Panel builders who put 250 A feeders into low-voltage boards keep asking us for a three-pole fuse switch disconnector for NH size 1 fuses. One person has to switch the feeder off under load with a quick pull, see that it's off, and change fuses without tools, well away from anything live. Plan on 30,000 a year. It's for 400 V, 50 Hz, AC-22 to IEC 60947-3, with 8 kV impulse and 100 kA prospective fault with fuses in. No finger may reach live metal from the front, cover open or shut. Fitters also want to spot a blown fuse and test for voltage without opening it.

It must fit within 215 wide, 295 high and 130 deep, and weigh under 2.5 kg without fuses. It bolts upright to an earthed plate with four M8 on 114 x 50. The fuses follow IEC 60269-2: 135 ± 2.5 over the blades, blades 6 x 20, grip lugs 62 ± 2.5 apart inside, bodies up to 75 x 52 x 53 reaching 15 below the blades, and up to 23 W of heat each. Cables to 120 mm² arrive on M10 lugs, or bars, up to 12 thick and 14 from hole to tip. Some customers will add a standard V3 microswitch (28 x 16 x 10) to signal position, so leave a place for it.

With serviced contacts the pull should stay under 200 N. People will shove the shut handle with 350 N and lean on the open one with 150 N. I want at least 25 mm of air at every contact when it's open. We're a switchgear shop that moulds plastics and stamps metal. Our moulds take two side slides at most, and assembly is by hand at a bench, with screwdrivers.

## Design

**What the brief asks of the structure**

Three links, each up to 52 wide, must stand side by side within 215. Six contacts carry 250 A, so I hold the copper below 3.5 A/mm² at its weakest section. The fuses lose 3 x 23 = 69 W, and I allow about 9 W for the rest. The handle has three load cases: a 200 N pull, a 350 N push when shut, and 150 N across it when open.

**The fuses are the moving contacts**

One option is to fix the fuses and put separate switch contacts in line with them. To make a fuse dead at both ends, each pole then needs two extra breaks, each with an 18 mm jaw and a 25 mm gap. That adds 86 mm to a 230 mm base: 316 mm, over the limit of 295. So the links hang in the cover, and their own blades enter and leave the jaws. Opening the cover breaks both ends, and taking it off carries the fuses away from live parts.

**A hinged cover keeps the pull low**

Each jaw presses about 125 N on each side of its blade. With greased friction near 0.2, a cover pulled straight off needs 6 x 250 x 0.2 = 300 N, which fails. A hinge at the load end gives leverage. The jaws lie 51 and 162 mm from the pivots and the grip 239 mm, so the pull is 3 x 250 x 0.2 x (51 + 162) / 239 = 134 N.

The blades must rise 20 mm to clear the jaws. The supply blades do that within about 8 degrees, the load blades only well after 20, so the arc always forms at the supply end. Arc chambers are needed only there.

At 70 degrees open, the nearest tip of the longest link stands 30 mm from its load jaw. The supply gap is far larger.

**Width: 5 mm between links**

A 57 mm pitch leaves 5 mm between the largest links. A wall on the base rises between them. It tapers from 2.9 mm at the links' foot to 1.2 mm at its top, with at least 1 mm free on each side. Ribs in the cover overlap its top by 6 mm. Three links span 166 mm, and hollow side walls bring the base to 184. Small tabs on the cover, which work the optional microswitch, make it 195 overall.

**Jaws out of a finger's reach**

The usual NH1 base has its jaws 80 mm apart inside. Here the supply shield's face stands 40.2 mm from the middle of the fuse, so such a jaw would start 0.2 mm in front of it. I set the jaws 93 mm apart, which puts the supply jaws 6.8 mm behind that face, and narrow the blade slots to 6.6 mm. The load jaws grip from 46 to 64 mm off the middle, the supply jaws from 47 to 65 mm. The shortest blade, at its worst position in the cover, still reaches 65.

**Copper for current, steel for pressure**

Each contact is one piece of 3 mm copper, a 30 mm strap with two arms that form the jaw. The weakest section that carries the full current is at the 4.5 mm screw hole: 250 / (25.5 x 3) = 3.3 A/mm². Copper relaxes when hot, so an open ring of 3 mm stainless spring wire supplies about 85 N of the 125. The contacts are silver-plated and greased.

An M10 x 30 bolt stands up through the strap as a stud, its head trapped in the base. Washer, strap, a 12 mm lug, conical washer and nut take 2 + 3 + 12 + 3.2 + 8.4 = 28.6 mm. The contact screw's head leaves 15 mm for the lug's tip.

**Splitting the arc and leading the gas away**

Four steel plates stand over each supply jaw, 1.5 mm thick with gaps of 3.1. Their notch is 8 mm wide for the 6 mm blade, with almost 12 mm of steel behind it. The chamber's roof is open only along the blade's slot. Behind the plates it is closed, so gas turns down there into a 24 x 5 duct under the shield's deck, and leaves through the supply end wall.

**A hinge that lets go only when open**

A permanent pin would keep the fuses beside live jaws during a change. Instead, two hooks with 6.7 mm forks sit on 6 mm pivots moulded into the base, and run in curved tracks that hold them until the cover is almost at its stop. There the cover slides 18 mm along the base and lifts off. On the wall that slide is upward, so the cover's weight keeps it on.

Each link hangs by its grip lugs on ledges in the cover. A spring leaf locks it. With the leaf pressed back, the link slides up to 12 mm and comes out.

**Handle**

The grip is a ribbed channel across a 111 mm opening. Taken as a simply supported beam, 350 N gives 350 x 111 / 4 = 9.7 N·m, about 52 MPa in the section. Moist glass-filled nylon breaks near 100 MPa at room temperature, but the fuses warm the grip, so I still need the V0 grade's strength when hot.

**Making it at 30,000 a year**

Base, cover, shields and arc chutes are injection moulded in PA6-GF30 V0, with main walls near 2 to 2.5 mm and mostly 0.5 degrees of draft. The base and cover use two side slides each, for the base's flanks and for the cover's skirts and hooks. The window is polycarbonate, with polished panes over the fuse indicators, 3 mm probe holes over the supply lugs and 3 x 8 mm slots over the load lugs.

Contacts, arc plates and catches are stamped. The contact's bends have an inner radius of one thickness, the hard spring leaf's six. The jaw springs are formed from wire, and the label is die-cut film. Screws, bolts, nuts, washers and fuse links are bought.

**Assembly from above**

1. Drop the six bolts into the base, head down, with a washer on each.
2. Fit a spring to each contact, screw the contacts down and grease the jaws.
3. Add the conical washers and run the nuts down by hand.
4. Slide the plates into the chutes, and snap these onto the upper shield.
5. Snap both shields into the base.
6. Fit catches, window, label and fuses to the cover, and hook it on.

**Check against the brief**

- Size: met, 195 x 264 x 114.5 mm within 215 x 295 x 130.
- Mass: met, 3.35 kg less 1.26 kg of fuses is 2.09 kg, under 2.5.
- Fixing: met, four 9 mm holes on 114 x 50.
- Fuses: blade grip met. With the supply shield's face at 39.2 mm, like the load shield's, the largest body would swing about 0.5 mm clear of it with lugs 62 mm apart. With lugs 59.5 mm apart the link sits 1.25 mm nearer and would overlap by 1.25 - 0.5 = 0.75 mm. So that face stands 1 mm further out, which leaves about 0.25 mm, and the arc chutes and supply jaws stand further out with it, to keep the 6.8 mm that holds a finger off. These jaws end at 65 mm, which the shortest blade still reaches. The swing is to be tested.
- Lugs and bars: met, 12 mm thick with 15 mm to the tip, for the 14 asked.
- Air gap: met, 30 mm at the worst contact; the raised cover shows that the feeder is off.
- Tool-free fuse change and fuse indication: met.
- Voltage test without opening: met for links with live grip lugs. Insulated lugs can't be tested this way, and the label must warn of it. At the load end the lug can sit 2.5 mm off its usual place. A probe down a 3 mm hole would then miss the 2.5 mm thick lug and show a live feeder as dead. So the opening there is a slot 3 + 2 x 2.5 = 8 mm long. It reaches 4 mm each way, past the lug's far side at 2.5 + 1.25 = 3.75 mm, and the label, still blank in the model, must say to draw the probe along it until it meets metal.
- Pull: 134 N calculated, to be tested. If the jaws run dry and friction reaches 0.5, it becomes about 330 N, so the grease is a service item.
- 350 N on the shut handle: the grip's 52 MPa is to be set against that hot strength; its arms and the hooks are to be tested.
- 150 N on the open handle: to be tested. I estimate 85 MPa in the hooks at 200 N. Flinging the cover open may leave them with a set, so the stress from that blow has to be worked out before release, and the hooks' necks widened if it is too high.
- Finger safety: to be tested. The estimated margin at the load jaws is only 0.3 mm. The cable openings are open until cables fill them.
- AC-22 switching, heating, 8 kV and 100 kA: to be tested.
- Microswitch: a seat is provided on each side; its switching point is to be tested.
- Two slides and bench assembly: met.

Only jaw friction holds the cover shut. Without links it will not stay shut on the wall. That stays open: the cover needs a catch to the base, unless the buyer, whom I have yet to ask, agrees to do without.

Locking off is missed: someone could switch the feeder back on while others work on it. The base needs an eye where a padlock keeps the cover from shutting, and its place has to be worked out. A shackle under the cover's supply end would raise it only by its own thickness and leave the blades in the jaws, so the padlock must sit where it keeps 25 mm of air at every contact.

The model below still lacks the eye, and I won't release it until it has one.

design.py (build123d, millimetres) builds the pieces and their assembly, and ends with product, the parts list, where each made piece names the folder of its shop programs. Its other words: bodies: what moves as one, the first standing still; joins: how the copies of a body hold; joints: a tree, each at 0 in the pose drawn; holds_by: the pair that keeps a setting, or hand, or load; flexible: thin and springy; stops: copies that meet at the end of a range; order: each copy with the way it comes from, and how far; show: about six seconds of the product at work; stands: false if it is held, hung or bolted down; mounted: what a wall, door or bench holds; yearly: how many are made in a year; spec: the ratings, loads, sizes and flows of such a product; turn: leaves its place by turning; tools: tool points with their payload. Part 1 of 2:

FILE: design.py
from math import cos, radians, sin, sqrt, tan

from build123d import *


# Mouldings
WALL = 2.5
DRAFT = 0.5
PLAY = 0.2
CORNER_R = 0.8
SIDE, END, RIM = 92, 115, 64  # half width, half length and height of the base
PITCH = 57
POLES = (-PITCH, 0, PITCH)
PARTINGS = (-PITCH / 2, PITCH / 2)  # the walls between the poles

# NH1 fuse link, IEC 60269-2; lengths run from its middle
FUSE_Y = 5
SUPPLY_Y = FUSE_Y + 1  # at the supply end, lengths of the base, contacts, shield and chutes given from the middle of the fuse start here instead: the largest body swings clear even with its lugs 59.5 apart
BLADE_Z = 42  # lower edge of the blades
BLADE_T, BLADE_H, BLADE_TIP = 6, 20, 67.5
BODY_W, BODY_H, BODY_DROP = 46, 48, 12
LUG_IN, LUG_T, LUG_NECK, LUG_W, LUG_H = 31, 2.5, 6, 20, 10
LUG_Z = BLADE_Z + 40  # underside of the grip lugs' heads
LUG_TOP = LUG_Z + LUG_H
LUG_FACES = (FUSE_Y - LUG_IN - LUG_T, FUSE_Y + LUG_IN)  # their faces toward the hinge
SPREAD = 2.5  # a link may be so much longer or shorter, over its lugs and over its blades

# Contact, a clip for the NH1 blade of IEC 60269-2 with an M10 terminal; lengths run from the middle of the fuse
STRAP_T, STRAP_W, STRAP_R, STRAP_IN, STRAP_END, STRAP_Z = 3, 30, 1.5, 44, 100, 18
JAW_IN, JAW_OUT = 46, 64  # at least 6 further out than an open NH1 base has it, so that a finger in the shield's slot falls short
SCREW_AT, SCREW_HOLE = 68.5, 4.5  # the screw's head leaves 15 for the tip of a cable lug
TERMINAL_AT, TERMINAL_HOLE = 87.5, 11
JAW_R = 1.5 * STRAP_T  # bends, at the middle of the strip
JOG, FLARE = 65, 30
JOG_RUN = (STRAP_W / 2 + JAW_R - (BLADE_T + STRAP_T) / 2 - 2 * JAW_R * (1 - cos(radians(JOG)))) / sin(radians(JOG))
FACE_Z = STRAP_T / 2 + JAW_R + STRAP_T + 2 * JAW_R * sin(radians(JOG)) + JOG_RUN * cos(radians(JOG))
JAW_RUNS = [(STRAP_W / 2, 90), (STRAP_T, JOG), (JOG_RUN, -JOG), (15.8, -FLARE), (4, 0)]  # straight, then turn
JAW_SET = 0.3  # degrees that each arm is bent further in than it sits (40 N); with its spring the empty jaw is 5 open
RING_D, RING_R, RING_END, RING_CHAMFER = 3, 10, 4, 1.1
RING_AT, RING_Z, RING_SEAT, RING_TILT = 51, 30.5, 2.4, 23  # it leans, and is shut in between the jaw and the shield's apron
RING_TIP = BLADE_T / 2 + STRAP_T - (RING_SEAT - RING_D + 2 * RING_CHAMFER) / 2
RING_RUNS = [(RING_END, -180), (2 * (RING_TIP + RING_END), -180), (RING_END, 0)]
NUT_AF, NUT_H, HEAD_H, BOLT_L = 16, 8.4, 6.4, 30  # the bolt stands up as a stud, for lugs or bars to 12 thick
WASHER_BORE, WASHER_D, WASHER_T = 10.5, 20, 2
CONE_D, CONE_T, CONE_H = 23, 2.5, 3.2  # DIN 6796

# Base
INNER = 80.6  # between the hollow side walls, at the rim
HOLLOW = (82.4, 90.2)
BAY = 39  # the fuse bay, each way from the middle of the fuse
FLOOR_END = 101
WAIST = (-34, 52)  # the recessed part of each side
WAIST_X, WAIST_FOOT, WAIST_KNEE = 89.5, 85.5, 37
VENTS = [(-20, 1), (-2, -1), (20, 1), (38, -1)]  # middle, and which way the top rises
VENT_W, VENT_H, VENT_RISE, VENT_X = 11, 35.5, 2, 83.3
BAFFLE_X, BAFFLE_H, BAFFLE_GAP = 81.5, 14, 9
SCREEN_T, SCREEN_Z = 2, 19.5  # a wall behind each vent keeps fingers from the links' end plates
SEAT_Y, SEAT_Z = (58, 95), 38  # seat of the optional auxiliary switch; its twin on the right
SEAT_RIB, SEAT_FACE, SEAT_BOSS = 73, 88.3, (86.5, 54.5)
TRAY_Y, TRAY_DEPTH, GROOVE_Y = -95, 1.5, (-91.5, -90.2)
ROOF_Y, ROOF_Z, STOP_Z = -87.5, 60, 56.5  # a beam under the roof behind the tray holds the open cover's hook down
BOSS_Z, BOSS_FLOOR = 2, 2  # the blind bosses end clear of the mounting plate
FIXING, FIXING_D = (114, 50), 9  # four M8 bolts to the mounting plate
PHASE_T, PHASE_END, PHASE_DRAFT = 3.8, 110, 1
CREST_T, CREST_Z = 1.6, 87  # between the links the phase walls rise to overlap the cover's ribs

# Hinge
PIVOT_Y, PIVOT_Z, PIVOT_D = -101, 47.5, 6
OPEN, UNHOOK = 70, 69.4  # the hooks run in curved tracks, and leave them only at the stop
FORK_W, FORK_TIP, FORK_FLARE, FORK_BACK, STOP_L, BEVEL_L = 6.7, 4, 2, 10, 4.5, 24.5
NECK_R, THROAT_R, HEEL_R, ROOT_R = (16.2, 46), 3.5, 2, 8
NECK_AT = (15.5, 4.5)  # centre of the neck's inner edge, from the pivot: the neck tapers, and springs evenly when the cover falls open
TRACK_R, TRACK_Z, TRACK_X, TRACK_END = NECK_R[1] + 0.3, 22.6, (82.5, 90.1), -36
UNHOOK_SLIDE = 18.3  # the hook slides out from under the roof, its heel on the track's level end
HOOK_X, HOOK_END = (84, 89.3), -47

# Shields; lengths run from the middle of the fuse
DECK, DECK_T, LEDGE_Z, LEDGE_W = 65.5, 2, 62.5, 2.5
SHIELD_X, SHIELD_Z = 79.9, 13
APRON, APRON_T, APRON_Z = 39.2, 1.7, 19  # clear of the swing of the largest NH1 body, 75 x 52 x 53
RELIEF, RELIEF_Z = 2.8, 51  # for that swing the lower apron also leans back
SLOT_W, SLOT_END, SLOT_FLARE, LIP_H, LIP_T = 6.6, 80, 1.6, 4.5, 2.6
LEG, BARB, BARB_Z = (71, 89), 1.2, STRAP_Z - WALL - PLAY
PRY_W, PRY_Z = 7, 34  # a screwdriver goes down this slot in each leg, and wedges the barb free
PORT_W, PORT_Z, PORT_SIDE, PORT_TOP = 35, 27, 42.5, 46
SLIT, BRIDGE, NOTCH_W, NOTCH_TOP = 1.8, 2, 22, 32.5

# Arc chute
CHUTE_AT, CHUTE_X, CHUTE_L, CHUTE_H, CHUTE_T, CHUTE_LEG, CHUTE_SLOT = 42, 17, 47.5, 22.5, 2, 20, 11
PLATE_T, PLATE_W, PLATE_L, PLATE_R, NOTCH_L, THROAT = 1.5, 29, 41, 1.5, 29, 8
DUCT_W, DUCT_H, DUCT_T = 24, 5, 1.2  # the gas leaves under the deck, by the supply end
PLATE_ZS = [3.7 + 4.6 * k for k in range(4)]

# Cover
TOP, NOSE_Y, NOSE_Z, KNEE_Y = 114, -90, 85, -41
HANDLE_Y, HANDLE_Z, GRIP_Z = 149, 96, 100.5
WELL_X, WELL_Y, GRIP_Y, GRIP_BOW = 55.5, 89, 127, 4  # the opening for the hand
HOOD_Y, HOOD_Z = 102, 93  # deep in that opening a step covers the arc chutes
EDGE_R, GRIP_R, PANEL = 1.5, 2, 2
ROOM_X, CLEAR_Z = 87.9, DECK + 0.5
TAB_Y, TAB_X = (75, 81), 97.5
FRAME_X, FRAME_Y = 87.8, (-61, 65)  # the window's opening
FLANGE_ZS = (88, 94.5)  # lower edges of its front and rear flanges
RIB_X, RIB_T, RIB_BAY = 25.8, 2.4, (-36, 56)  # the phase ribs are cut back over the links
RAIL_X, RAIL_Z, RAIL_TOP, RAIL_STEP, RAIL_RAISED = (11, 14.5), LUG_Z - 1.8, 107, 43, 90
CRADLE_L, CRADLE_TOP, STOP_T, LEAD_L, LEAD_H = 7, 100.5, 3, 3, 1.2
PAD_X, PAD_Z, PAD_RAMP = (1.4, 3.2), LUG_TOP + 0.3, (7, 4)
CRADLES = [(LUG_FACES[0] - SPREAD, 2 * SPREAD), (LUG_FACES[1], 0)]  # place and added length: the lower one takes up the spread
SLOPE = (TOP - NOSE_Z) / (KNEE_Y - NOSE_Y)
LABEL, LABEL_Y = (72, 27, 0.2), -75

# Fuse catch
LEAF_T, LEAF_W, LEAF_Y, LEAF_Z, LEAF_SCREW, LEAF_HOLE = 0.4, 16, 81, 95.5, 75, 3.2
LEAF_R, LEAF_ROOT, LEAF_DIP, LEAF_RISE = 6.5 * LEAF_T, 17, 16, 84
LEAF_RUNS = [(LEAF_ROOT, -LEAF_DIP), (22.3, LEAF_DIP + LEAF_RISE), (2.5, 0)]  # its nose is drawn a little into the lug
LEAF_FORK_AT, LEAF_FORK_W = 34, 7.4

# Window
PANE_T, PANE_NOSE, PANE_SKIRT, PANE_GAP = 2, 106, 5, 0.5
OVALS = [(LUG_FACES[0] + LUG_T / 2, 23), (LUG_FACES[1] + LUG_T / 2, 20)]  # middle and length
OVAL_W, OVAL_T, OVAL_RIM, OVAL_Z, PROBE_D = 14.5, 1.5, 0.5, CRADLE_TOP + 0.5, 3
VIEW, VIEW_Y = 27, 7
LINE_W, LINE_DEPTH, SHORT_LINE = 0.8, 0.4, (34, 44)
CLIP_X, CLIP_W, CLIP_T, CLIP_BARB = 37, 10, 1.6, 1

SEATS = [Location((x, y, 0), (0, 0, turn)) for y, turn in ((FUSE_Y, 180), (SUPPLY_Y, 0)) for x in POLES]  # load end, then supply end
FAR = 200  # beyond the product
BELOW = (Align.CENTER, Align.CENTER, Align.MAX)
ABOVE = (Align.CENTER, Align.CENTER, Align.MIN)


def lean(height):
    return height * tan(radians(DRAFT))


def span(middle, width):
    return middle - width / 2, middle + width / 2


def polygon(points):
    face = Face(Wire.make_polygon(points))
    return face if face.normal_at().Z > 0 else Face(Wire.make_polygon(points[::-1]))


def rectangle(us, vs):
    return [(us[0], vs[0]), (us[1], vs[0]), (us[1], vs[1]), (us[0], vs[1])]


def prism(outline, axis, start, end, draft=DRAFT):
    """An outline in the other two axes, extruded from start to end; it narrows by the draft on the way."""
    face = polygon(outline) if isinstance(outline, list) else outline.face()
    plane, way = {"x": (Plane.YZ, 1), "y": (Plane.XZ, -1), "z": (Plane.XY, 1)}[axis]
    rise = (0, 0, abs(end - start))
    solid = Solid.extrude_taper(face, rise, draft) if draft else Solid.extrude(face, rise)
    return plane.offset(way * start).location * (solid if way * (end - start) > 0 else solid.mirror(Plane.XY))


def block(xs, ys, zs, axis="z", draft=DRAFT):
    """A box that narrows along the axis, from the first value of that axis to the second."""
    ranges = {"x": xs, "y": ys, "z": zs}
    ends = ranges.pop(axis)
    return prism(rectangle(*ranges.values()), axis, *ends, draft)


def box(xs, ys, zs):
    return block(xs, ys, zs, draft=0)


def post(x, y, d, start, end):
    """A drafted round boss or pin, d across at its start."""
    way = Plane((x, y, start), z_dir=(0, 0, end - start))
    return Solid.make_cone(d / 2, d / 2 - lean(abs(end - start)), abs(end - start), way)


def hexagon(x, y, flats):
    return [(x + flats / sqrt(3) * sin(radians(a)), y + flats / sqrt(3) * cos(radians(a))) for a in range(0, 360, 60)]


def both(*shapes):
    return [*shapes, *(shape.mirror(Plane.YZ) for shape in shapes)]


def ends(*lengths):
    """The places along y of lengths from the middle of the fuse, at the load end and at the supply end."""
    return [[y + way * length for length in lengths] for y, way in ((FUSE_Y, -1), (SUPPLY_Y, 1))]


def bent(start, runs, radius):
    """The middle line of a strip or wire that sets off along x."""
    at, heading = Vector(start), 0
    with BuildLine() as line:
        for straight, turn in runs:
            at = PolarLine(at, straight, heading) @ 1
            if turn:
                at = JernArc(at, Vector(1, 0).rotate(Axis.Z, heading), radius, turn) @ 1
                heading += turn
    return line.wire()


def strip(start, runs, radius, thickness):
    """The section of a bent strip."""
    with BuildSketch() as section:
        trace(bent(start, runs, radius), thickness)
    return section.face()


# ---------------------------------------------------------------- base


def waist(inset, z0, ys):
    """The section across one side at the waist: all outside the wall, or with an inset all inside it."""
    foot, knee = WAIST_FOOT - inset, WAIST_X - inset
    back = 0 if inset else SIDE
    line = [(back, 0), (foot, 0), (knee, WAIST_KNEE), (knee + lean(RIM - WAIST_KNEE), RIM), (back, RIM)]
    limit = block((-FAR, FAR), ys, (RIM, z0)) if inset else block((SIDE, INNER), ys, (-1, RIM + 1), "x")
    return prism(line, "y", -END, END, 0) & limit


def vent(y, way, grow=0):
    front, back = span(y, VENT_W + 2 * grow)
    return [(front, -1), (back, -1), (back, VENT_H + grow + way * VENT_RISE), (front, VENT_H + grow - way * VENT_RISE)]


def vent_screens():
    inside = waist(1, WALL, WAIST)
    return [prism(vent(y, way, WALL), "x", 0, SIDE, 0) & block((VENT_X, FAR), span(y, VENT_W + 2 * SCREEN_T), (0, RIM)) & inside for y, way in VENTS]


def side_openings():
    """What is sunk into one side of the base: the waist, its vents, and the switch seat."""
    cuts = [waist(0, 0, WAIST), block((SIDE, HOLLOW[0]), SEAT_Y, (SEAT_Z, RIM + 1), "x")]
    screen = box((0, VENT_X + SCREEN_T), WAIST, (SCREEN_Z, RIM))
    for y, way in VENTS:
        cuts.append(prism(vent(y, way), "x", SIDE, VENT_X) - screen)
        cuts.append(box((VENT_X, BAFFLE_X), span(y, VENT_W - 1), (WALL, BAFFLE_GAP)))
    return cuts


def over_track(grow, front):
    """All that lies over the hook's track, which curves about the pivot and then runs level."""
    with BuildSketch() as side:
        with Locations((PIVOT_Y, PIVOT_Z)):
            Circle(TRACK_R + grow)
        add(polygon(rectangle((front, 0), (TRACK_Z - grow, TOP))))
        add(polygon(rectangle((front, 0), (0, TOP))), mode=Mode.INTERSECT)
    return prism(side.sketch, "x", 0, FAR, 0)


def base_hollows():
    """What is cored out from below: the side walls, the contact steps, and the room for the shields' barbs."""
    tip, rib = END - 2, span(SEAT_RIB, 3)
    beam = block((0, FAR), (ROOF_Y - STOP_L, 0), (RIM, STOP_Z))
    front = block(HOLLOW, (-tip, WAIST[0] - WALL), (0, ROOF_Z)) - over_track(WALL, ROOF_Y + 1) - beam
    cuts = both(front, *(block(HOLLOW, ys, (0, RIM - WALL)) for ys in ((WAIST[1] + WALL, rib[0]), (rib[1], tip))))
    cuts += both(block((SHIELD_X - 1, WAIST_FOOT - WALL), (SUPPLY_Y + BAY + WALL, WAIST[1] + WALL + 1), (0, STRAP_Z - WALL)))
    for ys, leg in zip(ends(BAY + WALL, FLOOR_END - WALL), ends(LEG[0] - PLAY, LEG[1] + PLAY)):
        cuts += [block(span(x, PITCH - 2), ys, (0, STRAP_Z - WALL)) & block(span(0, 2 * SHIELD_X), (-FAR, FAR), (0, RIM)) for x in POLES]
        cuts += both(block((SHIELD_X - 1, SHIELD_X + BARB + 0.3), leg, (0, STRAP_Z - WALL)))
    return cuts


def base_wells():
    """The tray, well and groove on each corner post, the pocket for the hook, and the holes for the shields' legs."""
    # the well is as wide as the hollow wall, and runs back so far that the mould reaches the whole pivot
    cuts = [block(TRACK_X, (3 - END, PIVOT_Y + PIVOT_D / 2 + PLAY), (RIM - TRAY_DEPTH, PIVOT_Z)),
            *(block(TRACK_X, ys, (RIM, RIM - TRAY_DEPTH), draft=0) for ys in ((3 - END, TRAY_Y), GROOVE_Y)),
            block(TRACK_X, (ROOF_Y, TRACK_END), (RIM, 0)) & over_track(0, PIVOT_Y),
            block((SHIELD_X, VENT_X + 0.5), (TRACK_END - 1.5, 0), (RIM, RELIEF_Z))]  # the widest links swing through this notch
    return both(*cuts, *(box((SHIELD_X - DECK_T - BARB, INNER - lean(RIM - STRAP_Z)), leg, (STRAP_Z - WALL, STRAP_Z)) for leg in ends(LEG[0] - PLAY, LEG[1] + PLAY)))


def under_phase_walls():
    """The phase walls overhang the contact steps at both ends."""
    return [box(span(x, PHASE_T), ys, (0, STRAP_Z)) for x in PARTINGS for ys in ends(FLOOR_END - 1, END + FUSE_Y)]


def make_base():
    steps = (FUSE_Y - FLOOR_END, SUPPLY_Y + FLOOR_END)
    bay = (FUSE_Y - BAY, SUPPLY_Y + BAY)
    with BuildPart() as base:
        add(block((-FAR, FAR), (-END, END), (0, RIM)) & box((-SIDE, SIDE), (-FAR, FAR), (0, RIM)))
        fillet([e for e in base.edges() if abs(e.center().Z - RIM / 2) < 1], CORNER_R)
        # the trough, open to the plate beyond the contact steps, and the fuse bay
        add(block((-INNER, INNER), (-FAR, FAR), (RIM, 0)) - block((-FAR, FAR), steps, (0, STRAP_Z)), mode=Mode.SUBTRACT)
        baffle = block((BAFFLE_X, FAR), (-FAR, FAR), (0, BAFFLE_H))
        add(both(waist(WALL, WALL, bay) - baffle, waist(WALL, STRAP_Z, WAIST)), mode=Mode.SUBTRACT)
        # phase walls
        add([block(span(x, PHASE_T), (-PHASE_END, PHASE_END), (WALL, DECK - DECK_T), draft=PHASE_DRAFT) - under_phase_walls() for x in PARTINGS])
        add([block(span(x, CREST_T), bay, (DECK - DECK_T, CREST_Z)) for x in PARTINGS])
        add(both(*vent_screens()))
        add([*base_hollows(), *base_wells(), *both(*side_openings())], mode=Mode.SUBTRACT)
        # each contact's seat: a screw boss and a trap for the M10 bolt's head and washer on a rib, and two guides
        under, pocket, floor = STRAP_Z - WALL, STRAP_Z - WASHER_T - HEAD_H - PLAY, BOSS_Z + BOSS_FLOOR
        guides = [box(span(way * (STRAP_W / 2 + PLAY + WALL / 2), WALL), (SCREW_AT, FLOOR_END - 1), (STRAP_Z, STRAP_Z + WALL)) for way in (-1, 1)]
        bosses = block(span(0, 2), (BAY + 1, TERMINAL_AT), (under, 8)) + post(0, SCREW_AT, 9, under, BOSS_Z)
        bosses += [prism(hexagon(0, TERMINAL_AT, NUT_AF + 5.4), "z", under, pocket - WALL), post(0, TERMINAL_AT, WASHER_D + 2 * WALL, under, under - WALL)]
        holes = [post(0, SCREW_AT, 3.6, STRAP_Z, floor), post(0, TERMINAL_AT, WASHER_D + 0.6, STRAP_Z, STRAP_Z - WASHER_T - PLAY) + prism(hexagon(0, TERMINAL_AT, NUT_AF + 0.4), "z", STRAP_Z, pocket)]
        with Locations(*SEATS):
            add([bosses, *guides])
            add(holes, mode=Mode.SUBTRACT)
        with BuildSketch(Plane.XY.offset(WALL)):  # fixing holes
            with Locations((0, FUSE_Y)), GridLocations(*FIXING, 2, 2):
                Circle(FIXING_D)
        extrude(amount=1)
        with Locations((0, FUSE_Y, WALL + 1)), GridLocations(*FIXING, 2, 2):
            Hole(FIXING_D / 2, WALL + 1)
        # the switch seat's rib and screw boss
        root = HOLLOW[0] - 0.5
        rib = block((root, SEAT_FACE), span(SEAT_RIB, WALL), (SEAT_Z - 1, RIM - PLAY), "x")
        boss = block((root, SEAT_FACE), span(SEAT_BOSS[0], 8), span(SEAT_BOSS[1], 10), "x")
        add(both(rib, boss))
        with Locations(*(Plane((way * SEAT_FACE, *SEAT_BOSS), z_dir=(way, 0, 0)) for way in (-1, 1))):
            Cylinder(1.2, 5, align=BELOW, mode=Mode.SUBTRACT)
        with BuildSketch() as pivot, Locations((PIVOT_Y, PIVOT_Z)):
            Circle(PIVOT_D / 2)
        add(both(prism(pivot.sketch, "x", HOLLOW[0] - 0.5, HOLLOW[1] + 0.5, 0)))
    return base.part


# ---------------------------------------------------------------- cover


def cover_side(inset=0):
    """The cover's outline, seen from the side."""
    heel = END - 0.4
    points = [(NOSE_Y - lean(NOSE_Z - RIM), RIM), (heel, RIM), (heel + lean(HANDLE_Z - RIM), HANDLE_Z), (HANDLE_Y, HANDLE_Z), (HANDLE_Y - lean(TOP - HANDLE_Z), TOP), (KNEE_Y, TOP), (NOSE_Y, NOSE_Z)]
    with BuildSketch() as side:
        add(polygon(points))
        if inset:
            offset(amount=-inset, kind=Kind.INTERSECTION)
    return side.sketch


def cover_body():
    with BuildPart() as body:
        add(prism(cover_side(), "x", -SIDE, SIDE, 0))
        fillet([e for e in body.edges() if e.center().Z > (RIM if e.center().Y < 0 else HANDLE_Z) + 1], EDGE_R)
    return body.part


def below_roof(wall):
    """All that lies under the cover's top and slope, a wall's thickness down."""
    drop = wall * sqrt(1 + SLOPE**2)
    return prism([(NOSE_Y, RIM - 1), (END, RIM - 1), (END, TOP - wall), (KNEE_Y + (drop - wall) / SLOPE, TOP - wall), (NOSE_Y, NOSE_Z - drop)], "x", -SIDE, SIDE, 0)


def hand_opening(grow):
    """The plan of the opening for the hand; the grip's side of it is bowed."""
    x, y = WELL_X + grow, GRIP_Y + grow
    with BuildSketch() as plan:
        with BuildLine():
            Polyline((-x, y), (-x, WELL_Y - grow), (x, WELL_Y - grow), (x, y))
            ThreePointArc((x, y), (0, y + GRIP_BOW), (-x, y))
        make_face()
    return plan.sketch


def nose_bevel(xs, height):
    """What is taken off the nose's foot, so that with the cover open it lies level at that height."""
    under = Rot(-OPEN, 0, 0) * box(xs, (-BEVEL_L, 0), (ROOF_Z - PIVOT_Z, height - PIVOT_Z))
    return Pos(0, PIVOT_Y, PIVOT_Z) * under


def over_hood():
    return block((-WELL_X, WELL_X), (WELL_Y, HOOD_Y + 1), (GRIP_Z, HOOD_Z))


def cover_hollows():
    """What is cored out from below: the room for the fuses, the well for the fingers, and the grip."""
    x, y, back = WELL_X + 2.4, WELL_Y - 2.4, END - WALL
    plan = [(-ROOM_X, NOSE_Y + 2.3), (ROOM_X, NOSE_Y + 2.3), (ROOM_X, back), (x, back), (x, y), (-x, y), (-x, back), (-ROOM_X, back)]
    room = prism(plan, "z", RIM, TOP) & below_roof(WALL)
    room += block((-INNER, INNER), (0, HOOD_Y - 2.4), (RIM, HOOD_Z - WALL))
    fingers = block((-WELL_X - lean(GRIP_Z - RIM), WELL_X + lean(GRIP_Z - RIM)), (HOOD_Y - lean(HOOD_Z - RIM), FAR), (RIM, GRIP_Z))
    cells = [block(span(k * WELL_X / 2, WELL_X / 2 - 2), (GRIP_Y, HANDLE_Y - WALL), (GRIP_Z, TOP - WALL)) for k in (-1.5, -0.5, 0.5, 1.5)]
    bar = prism(hand_opening(WALL), "z", TOP, GRIP_Z - 1)
    bevels = [nose_bevel((-SIDE, SIDE), RIM), nose_bevel((-INNER, INNER), DECK + 0.1)]  # it lands on the corner posts, and slides off over the shield
    return [room, fingers, *(cell - bar for cell in cells), box((-INNER, INNER), (-FAR, FAR), (RIM, CLEAR_Z)), *bevels]


def cover_panels():
    """The sunk panel of one skirt, and the pocket in the handle's arm."""
    pocket = block((SIDE - PANEL, WELL_X + WALL), (END + PLAY, HANDLE_Y - WALL - PLAY), (HANDLE_Z + WALL, TOP - WALL), "x")
    return [prism(cover_side(WALL), "x", SIDE, SIDE - PANEL, 0), pocket]


def window_opening():
    return block((-ROOM_X, ROOM_X), (FRAME_Y[0] - 0.6, FRAME_Y[1] + 0.6), (RIM, TOP))


def window_bed():
    """The room for the window, down to the ribs that it lies on."""
    front, back = FRAME_Y
    under, low = TOP - PANE_T, PANE_NOSE - PANE_SKIRT - PLAY
    notch = TOP - PANE_SKIRT - PLAY
    line = [(front - 1, low), (front + 3, low), (front + 3.3, low + 2.5), (KNEE_Y + 1, under),
            (back - 3.3, under), (back - 3, notch), (back + 1, notch), (back + 1, TOP), (front - 1, TOP)]
    rails = [*line[:2], (KNEE_Y, RAIL_TOP), (back + 1, RAIL_TOP), *line[-2:]]
    above = prism(line, "x", -SIDE, SIDE, 0) + [prism(rails, "x", *span(x, 2 * RAIL_X[1] + 2), 0) for x in POLES]
    above += both(box((HOOK_X[0] - 1, SIDE), (front, HOOK_END + 1), (low, TOP)))
    return block((-FRAME_X, FRAME_X), (front - 0.3, back + 0.3), (TOP, low - 1)) & above


def under_pads(extra):
    """Over a grip lug whose face lies at y = 0: the slot for its neck, up to the pads and their ramps."""
    seat = LUG_T + PLAY + extra
    end = seat + PAD_RAMP[0]
    side = [(-0.6, RAIL_Z - 1), (end, RAIL_Z - 1), (end, PAD_Z + PAD_RAMP[1]), (seat, PAD_Z), (-0.45, PAD_Z)]
    return prism(side, "x", *span(0, LUG_NECK + 3 * PLAY), 0)


def cradle_room(extra):
    """The room above a cradle's ledges; it ramps their ends, and leaves a gusset where they meet the rails."""
    end = CRADLE_L + extra
    room = block(span(0, 2 * RAIL_X[0] + 1.2), (-STOP_T - 1, LUG_T + PAD_RAMP[0] + extra + 1), (TOP, LUG_Z))
    ramp = prism([(end - LEAD_L, LUG_Z), (end + PLAY, LUG_Z - LEAD_H), (end + PLAY, LUG_Z)], "x", *span(0, LUG_W + 1), 0)
    return room.chamfer(0.8, None, room.edges().group_by(Axis.Z)[0].filter_by(Axis.Y)) + ramp


def cradle(extra):
    """For an NH1 grip lug: a stop, two ledges under its head and two pads over it, all with lead-ins."""
    x, neck, back, end = sum(RAIL_X) / 2, LUG_NECK / 2, -STOP_T - PLAY, CRADLE_L + extra
    with BuildPart() as part:
        add(box((-x, x), (back, end), (RAIL_Z, LUG_Z + 1)))
        add(cradle_room(extra), mode=Mode.SUBTRACT)
        add(prism([(-neck, end - LEAD_L), (neck, end - LEAD_L), (neck + 2, end), (-neck - 2, end)], "z", RAIL_Z, LUG_Z, 0), mode=Mode.SUBTRACT)
        add(block((-x, x), (back, -PLAY), (LUG_Z, CRADLE_TOP)))
        add(both(block(PAD_X, (-1, LUG_T + PAD_RAMP[0] + extra), (PAD_Z, CRADLE_TOP))))
        add(under_pads(extra), mode=Mode.SUBTRACT)
    return part.part


def hook_side():
    """The hinge hook: a flared fork, an arm that meets the base's beam when the cover is open, and a swan neck."""
    stop, reach, slot = STOP_Z - PIVOT_Z, 2 * NECK_R[1], FORK_W / 2
    mouth, root = slot + FORK_FLARE, RIM - PIVOT_Z
    back = [Vector(-FORK_BACK, z).rotate(Axis.Z, OPEN) for z in (0, -reach)]
    flare = [(0, slot), (FORK_FLARE - FORK_TIP, slot), (-FORK_TIP - 1, mouth + 1)]
    with BuildSketch() as hook:
        Circle(NECK_R[1])
        with Locations(NECK_AT):
            Circle(NECK_R[0], mode=Mode.SUBTRACT)
        add(polygon(rectangle((NOSE_Y - PIVOT_Y, FAR), (-FAR, root + 1))), mode=Mode.INTERSECT)
        with Locations(Rot(0, 0, -OPEN)):
            Polygon((-FORK_TIP, -mouth - 1), *back, (reach, stop), (ROOF_Y - PIVOT_Y - STOP_L, stop), (-FORK_TIP, stop - 1), align=None)
            Polygon(*flare, *((u, -v) for u, v in flare[::-1]), align=None, mode=Mode.SUBTRACT)
        Circle(slot, mode=Mode.SUBTRACT)
        Circle(NECK_R[1], mode=Mode.INTERSECT)
        add(polygon(rectangle((sum(NECK_R) / 2, HOOK_END - PIVOT_Y), (root, root + 1))))
        fillet([v for v in hook.vertices() if abs((Vector(v) - NECK_AT).length - NECK_R[0]) < 0.01 and v.Y < 0], THROAT_R)
        fillet(hook.vertices().sort_by_distance((NECK_R[1], root))[0], ROOT_R)
        fillet(hook.vertices().group_by(Axis.X)[0].sort_by(Axis.Y)[0], HEEL_R)
    return Pos(PIVOT_Y, PIVOT_Z) * hook.sketch


def beside_hook():
    """All that lies outside the hook's drafted inner face."""
    return block((HOOK_X[0], FAR), (-FAR, HOOK_END), (PANE_NOSE, 0))


def make_cover():
    front, back = FRAME_Y
    roof = TOP - WALL + 0.5
    with BuildPart() as cover:
        add(cover_body())
        add(prism(hand_opening(lean(TOP - GRIP_Z)), "z", TOP, GRIP_Z), mode=Mode.SUBTRACT)
        fillet(cover.faces().sort_by(Axis.Z)[-1].inner_wires()[0].edges(), GRIP_R)
        add(cover_hollows(), mode=Mode.SUBTRACT)
        add([window_opening(), over_hood()], mode=Mode.SUBTRACT)
        # flanges round the window, phase ribs, and two rails over each fuse
        ribs = [block((-ROOM_X - 1, ROOM_X + 1), ys, (roof, z)) for ys, z in zip(((front - WALL, front), (back, back + WALL)), FLANGE_ZS)]
        ribs += both(block(span(RIB_X, RIB_T), (NOSE_Y + 2, HOOD_Y - 1), (roof, CLEAR_Z))
                     - [block((0, FAR), RIB_BAY, (RIM, LUG_Z - 1)), box((0, FAR), (WELL_Y - 1, FAR), (HOOD_Z - 1, TOP))])
        raised = block((-FAR, FAR), (RAIL_STEP, FAR), (RIM, RAIL_RAISED))
        raised = raised.fillet(WALL, [raised.edges().group_by(Axis.Z)[-1].sort_by(Axis.Y)[0]])
        ribs += [block([x + way * r for r in RAIL_X], (front - 1, back + 1), (roof, RAIL_Z)) - raised for x in POLES for way in (-1, 1)]
        ribs += both(beside_hook() & box((0, ROOM_X + 1), (NOSE_Y + 1, 0), (RIM, TOP)))
        inside = below_roof(1)
        add([rib & inside for rib in ribs])
        add(window_bed(), mode=Mode.SUBTRACT)
        for y, extra in CRADLES:
            room, holder = cradle_room(extra), cradle(extra)
            with Locations(*((x, y) for x in POLES)):
                add(room, mode=Mode.SUBTRACT)
                add(holder)
        with Locations(*((x, 0) for x in POLES)):  # the catch's boss, and its notch in the flange
            add(post(0, LEAF_SCREW, 6.6, roof, LEAF_Z))
            add([post(0, LEAF_SCREW, 2.4, LEAF_Z, TOP - WALL), box(span(0, LEAF_W + 2 * PLAY), (back - 1, back + 4), (RAIL_RAISED, LEAF_Z + 0.5))], mode=Mode.SUBTRACT)
        add(both(*cover_panels()), mode=Mode.SUBTRACT)
        add(both(prism(hook_side(), "x", *HOOK_X, 0) & beside_hook()))
        # the tab for the optional auxiliary switch
        root = SIDE - PANEL - 0.5
        tab = prism([(root, RIM + 0.3), (TAB_X, RIM + 0.6), (TAB_X, RIM + 4), (SIDE + 1, RIM + 4.3), (root, RIM + 7.5)], "y", *TAB_Y, 0) & block((root, FAR), TAB_Y, (0, TOP), "x")
        add(both(tab.fillet(2.5, [e for e in tab.edges().group_by(Axis.X)[-1] if e.length < 4])))
    return cover.part


def window_outside(inset):
    """The window's outer shape, or with an inset the room under it."""
    front, back = FRAME_Y[0] + PLAY, FRAME_Y[1] - PLAY
    low, x = PANE_NOSE - PANE_SKIRT, FRAME_X - PANE_GAP - inset
    line = [(front, low - 1), (back, low - 1), (back, TOP - inset), (KNEE_Y + 0.2 * inset, TOP - inset), (front, PANE_NOSE - 1.1 * inset)]
    return block((-x, x), (front + inset, back - inset), (low, TOP)) & prism(line, "x", -SIDE, SIDE, 0)


def below_window():
    low = PANE_NOSE - PANE_SKIRT
    return prism([(-FAR, 0), (FAR, 0), (FAR, TOP - PANE_SKIRT), (KNEE_Y, TOP - PANE_SKIRT), (FRAME_Y[0] + 3, low), (-FAR, low)], "x", -FAR, FAR, 0)


def oval(x, y, length, inset):
    with BuildSketch() as plan, Locations((x, y)):
        SlotOverall(length - 2 * inset, OVAL_W - 2 * inset, rotation=90)
    return plan.sketch


def probe_wells():
    return [prism(oval(x, y, length, OVAL_T), "z", TOP + OVAL_RIM, OVAL_Z + OVAL_T) for x in POLES for y, length in OVALS]


def make_window():
    front, back = FRAME_Y
    with BuildPart() as window:
        add(window_outside(0))
        # the lines between the three fields, and down the slope and the front edge
        skin = window_outside(0) - Pos(0, LINE_DEPTH, -LINE_DEPTH) * window_outside(0)
        lines = [(x, (front, back)) for x in PARTINGS] + [(way * PITCH, (front, KNEE_Y)) for way in (-1, 1)] + [(way * SHORT_LINE[0], (SHORT_LINE[1], back)) for way in (-1, 1)]
        add([skin & box(span(x, LINE_W), ys, (0, TOP)) for x, ys in lines], mode=Mode.SUBTRACT)
        add([window_outside(PANE_T), below_window()], mode=Mode.SUBTRACT)
        with BuildSketch(Plane.XY.offset(TOP)), Locations(*((x, VIEW_Y) for x in POLES)):  # polished panes over the indicators
            Rectangle(VIEW, VIEW)
        extrude(amount=-0.3, mode=Mode.SUBTRACT)
        # a well over each grip lug, with a hole for a voltage probe
        for x in POLES:
            for y, length in OVALS:
                add([prism(oval(x, y, length, 0), "z", TOP, TOP + OVAL_RIM, 0), prism(oval(x, y, length, 0), "z", TOP - PANE_T, OVAL_Z)])
        add(probe_wells(), mode=Mode.SUBTRACT)
        with Locations(*((x, OVALS[1][0], OVAL_Z + OVAL_T) for x in POLES)):
            Hole(PROBE_D / 2, OVAL_T)
        with BuildSketch(Plane.XY.offset(OVAL_Z)), Locations(*((x, OVALS[0][0]) for x in POLES)):  # at the load end a slot, for the lug's spread
            SlotOverall(PROBE_D + 2 * SPREAD, PROBE_D, rotation=90)
        extrude(amount=OVAL_T, mode=Mode.SUBTRACT)
        # four clips that snap under the cover's flanges
        for edge, way, catch, root in zip(FRAME_Y, (-1, 1), FLANGE_ZS, (PANE_NOSE, TOP)):
            face, tip, catch = edge - way * 0.4, edge + way * (CLIP_BARB + 0.1), catch - 0.1
            add(both(block(span(CLIP_X, CLIP_W), (face - way * (CLIP_T + 0.1), face), (root - PANE_T + 0.5, catch - 3))))
            add(both(prism([(face - way * 0.5, catch), (tip, catch), (tip, catch - 0.6), (face - way * 0.5, catch - 3)], "x", *span(CLIP_X, CLIP_W - 1), 0)))
    return window.part


def make_label():
    with BuildPart() as label:
        with BuildSketch():
            RectangleRounded(*LABEL[:2], 1)
        extrude(amount=LABEL[2])
    return label.part


def make_fuse_catch():
    """A leaf whose forked nose drops behind the upper grip lug and locks it; a finger presses it back with 8 N. It runs along x from its root."""
    with BuildPart() as catch:
        add(prism(strip((0, -LEAF_T / 2), LEAF_RUNS, LEAF_R, LEAF_T), "y", *span(0, LEAF_W), 0))
        add(box((LEAF_FORK_AT, FAR), span(0, LEAF_FORK_W), (-FAR, 0)), mode=Mode.SUBTRACT)  # the fork passes the cradle's pads
        with Locations((LEAF_Y - LEAF_SCREW, 0, 0)):
            Hole(LEAF_HOLE / 2, LEAF_T)
    return catch.part


# ---------------------------------------------------------------- shields and arc chutes


def apron_relief(inset):
    foot = APRON + inset
    return prism([(0, RELIEF_Z), (foot, RELIEF_Z), (foot + RELIEF, DECK), (0, DECK)], "x", -FAR, FAR, 0)


def shield_hull(reach, supply):
    with BuildPart() as hull:
        add(block((-SHIELD_X, SHIELD_X), (APRON, reach - lean(SHIELD_Z)), (SHIELD_Z, DECK)))
        add(box((-FAR, FAR), (reach - LEDGE_W - lean(DECK - SHIELD_Z), FAR), (LEDGE_Z, FAR)), mode=Mode.SUBTRACT)
        fillet(hull.edges().group_by(Axis.Z)[-1].sort_by(Axis.Y)[1:], CORNER_R)
        if not supply:
            add(apron_relief(0), mode=Mode.SUBTRACT)
    return hull.part


def shield_room(reach, supply):
    xs, front = span(0, 2 * (SHIELD_X - DECK_T)), APRON + APRON_T
    ledge = box((-FAR, FAR), (reach - LEDGE_W - DECK_T - 0.5, FAR), (LEDGE_Z - DECK_T, FAR))
    room = block(xs, (front, reach - DECK_T - lean(SHIELD_Z)), (SHIELD_Z, DECK - DECK_T)) - ledge
    return room if supply else room - apron_relief(APRON_T)


def shield_slots(supply):
    """What is open from above: flared slots for the blades, the ways to the barbs, and the holes under the arc chutes."""
    top, low = DECK + (CHUTE_H if supply else LIP_H), BLADE_Z - 1.5
    knee = SLOT_W / 2 + lean(top - low)
    side = [(SLOT_W / 2, low), (knee, top - 2 * SLOT_FLARE), (knee + SLOT_FLARE, top)]
    blade = prism(side + [(-u, v) for u, v in side[::-1]], "y", APRON - 3, FAR, 0)
    pole = [blade & block((-FAR, FAR), (0, JAW_OUT if supply else SLOT_END), (top, low))]
    if supply:
        deck, back = (DECK - DECK_T, DECK), CHUTE_AT + CHUTE_L - CHUTE_T
        pole += both(box((CHUTE_X - CHUTE_T - 0.1, CHUTE_X + 1), (CHUTE_AT - 0.1, CHUTE_AT + CHUTE_LEG + PLAY), deck))
        pole += [box(span(0, CHUTE_SLOT), (CHUTE_AT, CHUTE_AT + NOTCH_L + 2), deck), box(span(0, DUCT_W - 1), (CHUTE_AT + PLATE_L - 1, back), deck)]
    inner, middle = SHIELD_X - PRY_W, sum(LEG) / 2
    ramp = [(inner - 1, PRY_Z), (SHIELD_X - 1.6, PRY_Z), (SHIELD_X + 1, PRY_Z - 7), (SHIELD_X + 1, DECK), (inner - 1, DECK)]
    pry = prism(ramp, "y", *LEG, 0) & block((inner, FAR), span(middle, PRY_W), (DECK, 0))
    return [Pos(x, 0) * cut for x in POLES for cut in pole] + both(pry)


def gas_ducts(reach):
    """From behind each chute's plates, under the deck and out through the end wall."""
    return [block(span(x, DUCT_W), (reach + 10, CHUTE_AT + PLATE_L - 1.5), (DECK - DECK_T - DUCT_H, DECK - DECK_T + 0.4), "y") for x in POLES]


def port(x):
    """The outline of a cable opening with its break-out gone."""
    left, right = span(x, PORT_W)
    with BuildSketch() as arch:
        with BuildLine():
            Polyline((left, PORT_SIDE), (left, SHIELD_Z - 1), (right, SHIELD_Z - 1), (right, PORT_SIDE))
            ThreePointArc((right, PORT_SIDE), (x, PORT_TOP), (left, PORT_SIDE))
        make_face()
    return arch.sketch


def shield(reach, supply):
    """A terminal shield; y runs from the middle of the fuse out to its end wall."""
    with BuildPart() as part:
        add(shield_hull(reach, supply))
        add(shield_room(reach, supply), mode=Mode.SUBTRACT)
        # the sides are open but for the legs and the corners, and the apron straddles the phase walls
        add([block((-FAR, FAR), ys, (SHIELD_Z, LEDGE_Z - 4)) for ys in ((APRON + APRON_T + 2, LEG[0]), (LEG[1], FLOOR_END + 1))], mode=Mode.SUBTRACT)
        add(box((-FAR, FAR), (0, JAW_OUT), (0, APRON_Z)), mode=Mode.SUBTRACT)
        add([block(span(x, PHASE_T + 2 * PLAY), (0, JAW_IN), (SHIELD_Z, DECK - DECK_T)) for x in PARTINGS], mode=Mode.SUBTRACT)
        root, tip = SHIELD_X - 0.5, SHIELD_X + BARB
        add(both(prism([(root, SHIELD_Z), (SHIELD_X, SHIELD_Z), (tip, BARB_Z - 0.5), (tip, BARB_Z), (root, BARB_Z)], "y", LEG[0] + 0.5, LEG[1] - 0.5, 0)))
        for x in POLES:
            with BuildSketch() as opening:  # the break-out hangs on three bridges
                add(port(x))
                with BuildSketch(mode=Mode.SUBTRACT):
                    add(offset(port(x), -SLIT, kind=Kind.INTERSECTION, mode=Mode.PRIVATE))
                    add([polygon(rectangle(span(x, PORT_W), (PORT_Z, PORT_Z + BRIDGE))), polygon(rectangle(span(x, BRIDGE), (PORT_SIDE, PORT_TOP + 1)))])
                add(polygon(rectangle(span(x, PORT_W), (SHIELD_Z - 1, PORT_Z))))
                rise = NOTCH_TOP - PORT_Z
                radius = (NOTCH_W**2 / 4 + rise**2) / (2 * rise)
                with Locations((x, NOTCH_TOP - radius)):
                    Circle(radius)
            add([prism(face, "y", reach - 4, reach + 1, 0) for face in opening.faces()], mode=Mode.SUBTRACT)
            if supply:  # the walls before and behind each arc chute, and those of its duct
                add(block(span(x, 2 * CHUTE_X), (APRON + lean(DECK - SHIELD_Z), CHUTE_AT - 0.1), (DECK, DECK + CHUTE_H)))
                add(block(span(x, 2 * CHUTE_X), span(CHUTE_AT + CHUTE_L + 1, 2 - 2 * PLAY), (DECK, DECK + WALL)))
                add(block(span(x, DUCT_W + 2 * DUCT_T), (CHUTE_AT + PLATE_L - 3.5, reach - 1), (DECK - 1, DECK - 2 * DECK_T - DUCT_H)) & shield_hull(reach, supply))
            else:  # lips round the blade's slot
                add(block(span(x, SLOT_W + 2 * LIP_T), (APRON + RELIEF + 1.5, SLOT_END + DECK_T), (DECK, DECK + LIP_H)))
        add(shield_slots(supply) + (gas_ducts(reach) if supply else []), mode=Mode.SUBTRACT)
    return part.part


def make_lower_shield():
    return shield(END + FUSE_Y, supply=False)


def make_upper_shield():
    # it has the lower one's cable openings, and carries the arc chutes
    return shield(END - SUPPLY_Y, supply=True)


def chute_rooms():
    """The grooved chamber, the slot for the blade, and the room behind the plates, where the gas turns down into the shield's duct."""
    x, deep = CHUTE_X - CHUTE_T, PLATE_L + 2 * PLAY
    side = [(x - 2, -1)]
    for z in PLATE_ZS:
        low, high = span(z, PLATE_T + 0.8)
        side += [(x - 2, low), (x, low), (x, high), (x - 2, high)]
    side.append((x - 2, CHUTE_H - CHUTE_T))
    chamber = prism(side + [(-u, v) for u, v in side[::-1]], "y", 0, deep)
    slot = block(span(0, CHUTE_SLOT), (0, NOTCH_L), (0, CHUTE_H + 1), "y")
    return [chamber, slot, block(span(0, 2 * x - 5), (deep, CHUTE_L - CHUTE_T), (-0.5, CHUTE_H - CHUTE_T - 0.5), "y")]


def make_arc_chute():
    """It stands on z = 0 with its mouth at y = 0. The barbs point inward, so its cheeks spring away from the plates."""
    x, inner, hook = CHUTE_X, CHUTE_X - CHUTE_T, -DECK_T - PLAY
    with BuildPart() as chute:
        add(block((-x, x), (0, CHUTE_L), (0, CHUTE_H), "y"))
        add(both(prism([(x, 1), (x, -5), (inner + 0.4, -5), (inner - 0.8, hook - 0.8), (inner - 0.8, hook), (inner, hook), (inner, 1)], "y", 0, CHUTE_LEG)))
        add(chute_rooms(), mode=Mode.SUBTRACT)
    return chute.part


def plate_outline():
    x, throat = PLATE_W / 2, THROAT / 2
    side = [(x, PLATE_L), (x, 0), (throat + 2, 0), (throat, 8), (throat, NOTCH_L - 2)]
    return [*side, (0, NOTCH_L + 0.5), *((-u, v) for u, v in side[::-1])]


def make_arc_plate():
    with BuildPart() as plate:
        with BuildSketch() as outline:
            add(polygon(plate_outline()))
            fillet(outline.vertices(), PLATE_R)
        extrude(amount=PLATE_T)
    return plate.part


# ---------------------------------------------------------------- contacts


def make_contact():
    """Strap and lyre jaw in one, for an NH1 blade; y runs from the middle of the fuse, z from the strap's underside."""
    with BuildPart() as contact:
        add(both(prism(strip((0, STRAP_T / 2), JAW_RUNS, JAW_R, STRAP_T), "y", JAW_IN, JAW_OUT, 0)))
        with BuildSketch() as strap:
            add(polygon(rectangle(span(0, STRAP_W), (STRAP_IN, STRAP_END))))
            fillet(strap.vertices(), STRAP_R)
            with Locations((0, TERMINAL_AT)):  # for an M10 cable lug
                Circle(TERMINAL_HOLE / 2, mode=Mode.SUBTRACT)
            with Locations((0, SCREW_AT)):
                Circle(SCREW_HOLE / 2, mode=Mode.SUBTRACT)
        extrude(amount=STRAP_T)
        with Locations(Plane((0, RING_AT, RING_Z), z_dir=(1, 0, 0))):  # seats for the spring's ends
            Cylinder(RING_SEAT / 2, STRAP_W, mode=Mode.SUBTRACT)
    return contact.part


def make_jaw_spring():
    """An open ring of wire whose pointed ends squeeze the jaw."""
    path = bent((RING_TIP, 0), RING_RUNS, RING_R)
    with BuildPart() as spring:
        with BuildSketch(Plane.YZ.offset(RING_TIP)):
            Circle(RING_D / 2)
        sweep(path=path)
        chamfer(spring.faces().filter_by(GeomType.PLANE).edges(), RING_CHAMFER)
    return spring.part


# ---------------------------------------------------------------- bought parts


def make_fuse_body():
    """The steatite body of an NH1 link; z = 0 is the blades' lower edge."""
    with BuildPart() as body:
        with BuildSketch(Plane.XZ), Locations((0, BODY_H / 2 - BODY_DROP)):
            RectangleRounded(BODY_W, BODY_H, 4)
            Circle(15, mode=Mode.SUBTRACT)
        extrude(amount=LUG_IN, both=True)
        with Locations((0, 0, BODY_H - BODY_DROP)):  # indicator
            Cylinder(3, 1, align=ABOVE)
    return body.part


def make_fuse_blades():
    middle, lug = BODY_H / 2 - BODY_DROP, LUG_Z - BLADE_Z
    with BuildPart() as blades:
        with BuildSketch(Plane.XZ.offset(LUG_IN)):
            with Locations((0, middle)):
                RectangleRounded(BODY_W - 4, BODY_H - 2, 3)
            Rectangle(LUG_NECK, lug, align=ABOVE[1:])
            with Locations((0, lug)):
                Rectangle(LUG_W, LUG_H, align=ABOVE[1:])
        extrude(amount=LUG_T)
        with BuildSketch(Plane.XZ.offset(LUG_IN + LUG_T)), Locations((0, middle)), GridLocations(BODY_W - 13, BODY_H - 13, 2, 2):
            Circle(3)
        extrude(amount=1.5)
        with BuildSketch(Plane.XZ.offset(LUG_IN)) as section:
            Rectangle(BLADE_T, BLADE_H, align=ABOVE[1:])
            chamfer(section.vertices(), 1.5)
        extrude(amount=BLADE_TIP - LUG_IN)
        mirror(about=Plane.XZ)
        with Locations((0, 0, BLADE_H / 2)):
            Box(4, 2 * LUG_IN, BLADE_H)
    return blades.part


def make_terminal_bolt():
    with BuildPart() as bolt:
        with BuildSketch():
            RegularPolygon(NUT_AF / 2, 6, major_radius=False)
        extrude(amount=HEAD_H)
        Cylinder(5, BOLT_L, align=BELOW)
    return bolt.part


def make_terminal_nut():
    with BuildPart() as nut:
        with BuildSketch():
            RegularPolygon(NUT_AF / 2, 6, major_radius=False)
            Circle(5, mode=Mode.SUBTRACT)
        extrude(amount=NUT_H)
    return nut.part


def make_washer():
    with BuildPart() as ring:
        Cylinder(WASHER_D / 2, WASHER_T, align=ABOVE)
        Hole(WASHER_BORE / 2)
    return ring.part


def make_spring_washer():
    bore, rim = WASHER_BORE / 2, CONE_D / 2
    with BuildPart() as ring:
        with BuildSketch(Plane.XZ):
            Polygon((rim, 0), (rim, CONE_T), (bore, CONE_H), (bore, CONE_H - CONE_T), align=None)
        revolve(axis=Axis.Z)
    return ring.part


def tapping_screw(d, length, head_d, head_h):
    with BuildPart() as screw:
        with BuildSketch(Plane.XZ):
            Polygon((0, -length), (0.1 * d, -length), (d / 2, 0.8 * d - length), (d / 2, 0), (head_d / 2, 0), (head_d / 2, 0.55 * head_h), (head_d / 3, head_h), (0, head_h), align=None)
        revolve(axis=Axis.Z)
    return screw.part


def make_contact_screw():
    return tapping_screw(4.2, 16, 8, 3.5)


def make_catch_screw():
    return tapping_screw(2.9, 9.5, 5.5, 2.4)

if __name__ == "__main__":
    seats = [seat * Pos(0, 0, STRAP_Z) for seat in SEATS]
    terminals = [seat * Pos(0, TERMINAL_AT, STRAP_T) for seat in seats]
    chutes = [Pos(x, SUPPLY_Y + CHUTE_AT, DECK) for x in POLES]
    fuses = [Pos(x, FUSE_Y, BLADE_Z) for x in POLES]
    on_slope = Plane((0, LABEL_Y, TOP + (LABEL_Y - KNEE_Y) * SLOPE), x_dir=(1, 0, 0), z_dir=(0, -SLOPE, 1))
    contact, spring, screw, nut, bolt = make_contact(), make_jaw_spring(), make_contact_screw(), make_terminal_nut(), make_terminal_bolt()
    plain, lock, chute, plate = make_washer(), make_spring_washer(), make_arc_chute(), make_arc_plate()
    catch, catch_screw, fuse_body, fuse_blades = make_fuse_catch(), make_catch_screw(), make_fuse_body(), make_fuse_blades()
    assembly = Compound(children=[
        Location() * make_base(),  # Base-1
        *[seat * contact for seat in seats],  # Contact
        *[seat * Location((0, RING_AT, RING_Z), (90 - RING_TILT, 0, 0)) * spring for seat in seats],  # Jaw spring
        *[seat * Pos(0, SCREW_AT, STRAP_T) * screw for seat in seats],  # Contact screw
        *[at * Location((0, 0, -STRAP_T - WASHER_T), (180, 0, 30)) * bolt for at in terminals],  # Terminal bolt
        *[at * Pos(0, 0, -STRAP_T - WASHER_T) * plain for at in terminals],  # Washer
        *[at * lock for at in terminals],  # Spring washer
        *[at * Pos(0, 0, CONE_H) * nut for at in terminals],  # Terminal nut
        Location((0, FUSE_Y, 0), (0, 0, 180)) * make_lower_shield(),  # Lower shield-1
        Pos(0, SUPPLY_Y, 0) * make_upper_shield(),  # Upper shield-1
        *[at * chute for at in chutes],  # Arc chute
        *[at * Pos(0, PLAY, z - PLATE_T / 2) * plate for at in chutes for z in PLATE_ZS],  # Arc plate
        Location() * make_cover(),  # Cover-1
        Location() * make_window(),  # Window-1
        on_slope.location * make_label(),  # Label-1
        *[Location((x, LEAF_Y, LEAF_Z), (0, 0, -90)) * catch for x in POLES],  # Fuse catch
        *[Location((x, LEAF_SCREW, LEAF_Z - LEAF_T), (180, 0, 0)) * catch_screw for x in POLES],  # Catch screw
        *[at * fuse_body for at in fuses],  # Fuse body
        *[at * fuse_blades for at in fuses],  # Fuse blades
    ])


def copies(name, count, first=1):
    return [f"{name}-{n}" for n in range(first, first + count)]


GREY, HOUSING, FUSE = "#e2e4e0 plastic", "PA6-GF30 V0", "NH1 fuse link gG 250 A 500 V 23 W, IEC 60269-2"
UP, DOWN, PIVOT = [0, 0, 1], [0, 0, -1], [0, PIVOT_Y, PIVOT_Z]
product = {
    "name": "Three-pole NH1 fuse switch disconnector, 250 A",
    "yearly": 30000,
    "pieces": {
        "Base": {"folder": "base", "material": HOUSING, "finish": GREY},
        "Cover": {"folder": "cover", "material": HOUSING, "finish": GREY},
        "Window": {"folder": "window", "material": "PC V0", "finish": "#0672b4 frosted clear plastic"},
        "Lower shield": {"folder": "lower_shield", "material": HOUSING, "finish": GREY},
        "Upper shield": {"folder": "upper_shield", "material": HOUSING, "finish": GREY},
        "Arc chute": {"folder": "arc_chute", "material": HOUSING, "finish": GREY},
        "Arc plate": {"folder": "arc_plate", "material": "steel DC01", "finish": "zinc steel"},
        "Contact": {"folder": "contact", "material": "copper ETP", "finish": "silver"},  # half-hard strip, the jaw greased
        "Jaw spring": {"folder": "jaw_spring", "material": "stainless spring steel 301", "finish": "stainless steel"},
        "Fuse catch": {"folder": "fuse_catch", "material": "stainless spring steel 301", "finish": "stainless steel", "flexible": True},
        "Label": {"folder": "label", "material": "polyester film", "finish": "#efeedd plastic"},
        "Terminal bolt": {"bought": f"ISO4017 M10x{BOLT_L}"},
        "Terminal nut": {"bought": "ISO4032 M10"},
        "Washer": {"bought": "ISO7089 M10"},
        "Spring washer": {"bought": "conical spring washer M10, DIN 6796, 10.5 x 23 x 2.5", "material": "zinc steel", "finish": "zinc steel", "grams": 6.5},
        "Contact screw": {"bought": "TAPPING 4.2x16"},
        "Catch screw": {"bought": "TAPPING 2.9x9.5"},
        "Fuse body": {"bought": FUSE, "material": "ceramic steatite", "finish": "white ceramic", "grams": 290},
        "Fuse blades": {"bought": FUSE, "material": "copper", "finish": "silver", "grams": 130},
    },
    "bodies": {
        "base": ["Base-1"],
        "cover": ["Cover-1", "Window-1", "Label-1", *(copy for name in ("Fuse catch", "Catch screw", "Fuse body", "Fuse blades") for copy in copies(name, 3))],
    },
    "joins": [
        *([f"Jaw spring-{n}", f"Contact-{n}", "snap"] for n in range(1, 7)),  # no barb: its points are sprung into two holes
        *([chute, "Upper shield-1", "snap"] for chute in copies("Arc chute", 3)),
        ["Lower shield-1", "Base-1", "snap"],
        ["Upper shield-1", "Base-1", "snap"],
        ["Window-1", "Cover-1", "snap"],
        ["Label-1", "Cover-1", "glue"],
        *([f"Fuse blades-{n}", f"Fuse catch-{n}", "snap"] for n in (1, 2, 3)),  # the cradles carry the link, the catch keeps it in them
    ],
    # The friction of the six jaws holds the cover shut; clear of them it swings freely, and on the wall its weight keeps it open
    # The tracks keep it captive to 68 degrees; on its open stop its weight keeps it on the pivots, and it slides along the base and lifts off
    "joints": [{"name": "open", "type": "hinge", "on": "base", "moves": "cover", "at": PIVOT, "axis": [1, 0, 0], "range": [0, OPEN], "holds_by": "hand"}],
    "stops": [{"joint": "open", "at": angle, "between": ["Cover-1", "Base-1"]} for angle in (0, OPEN)],
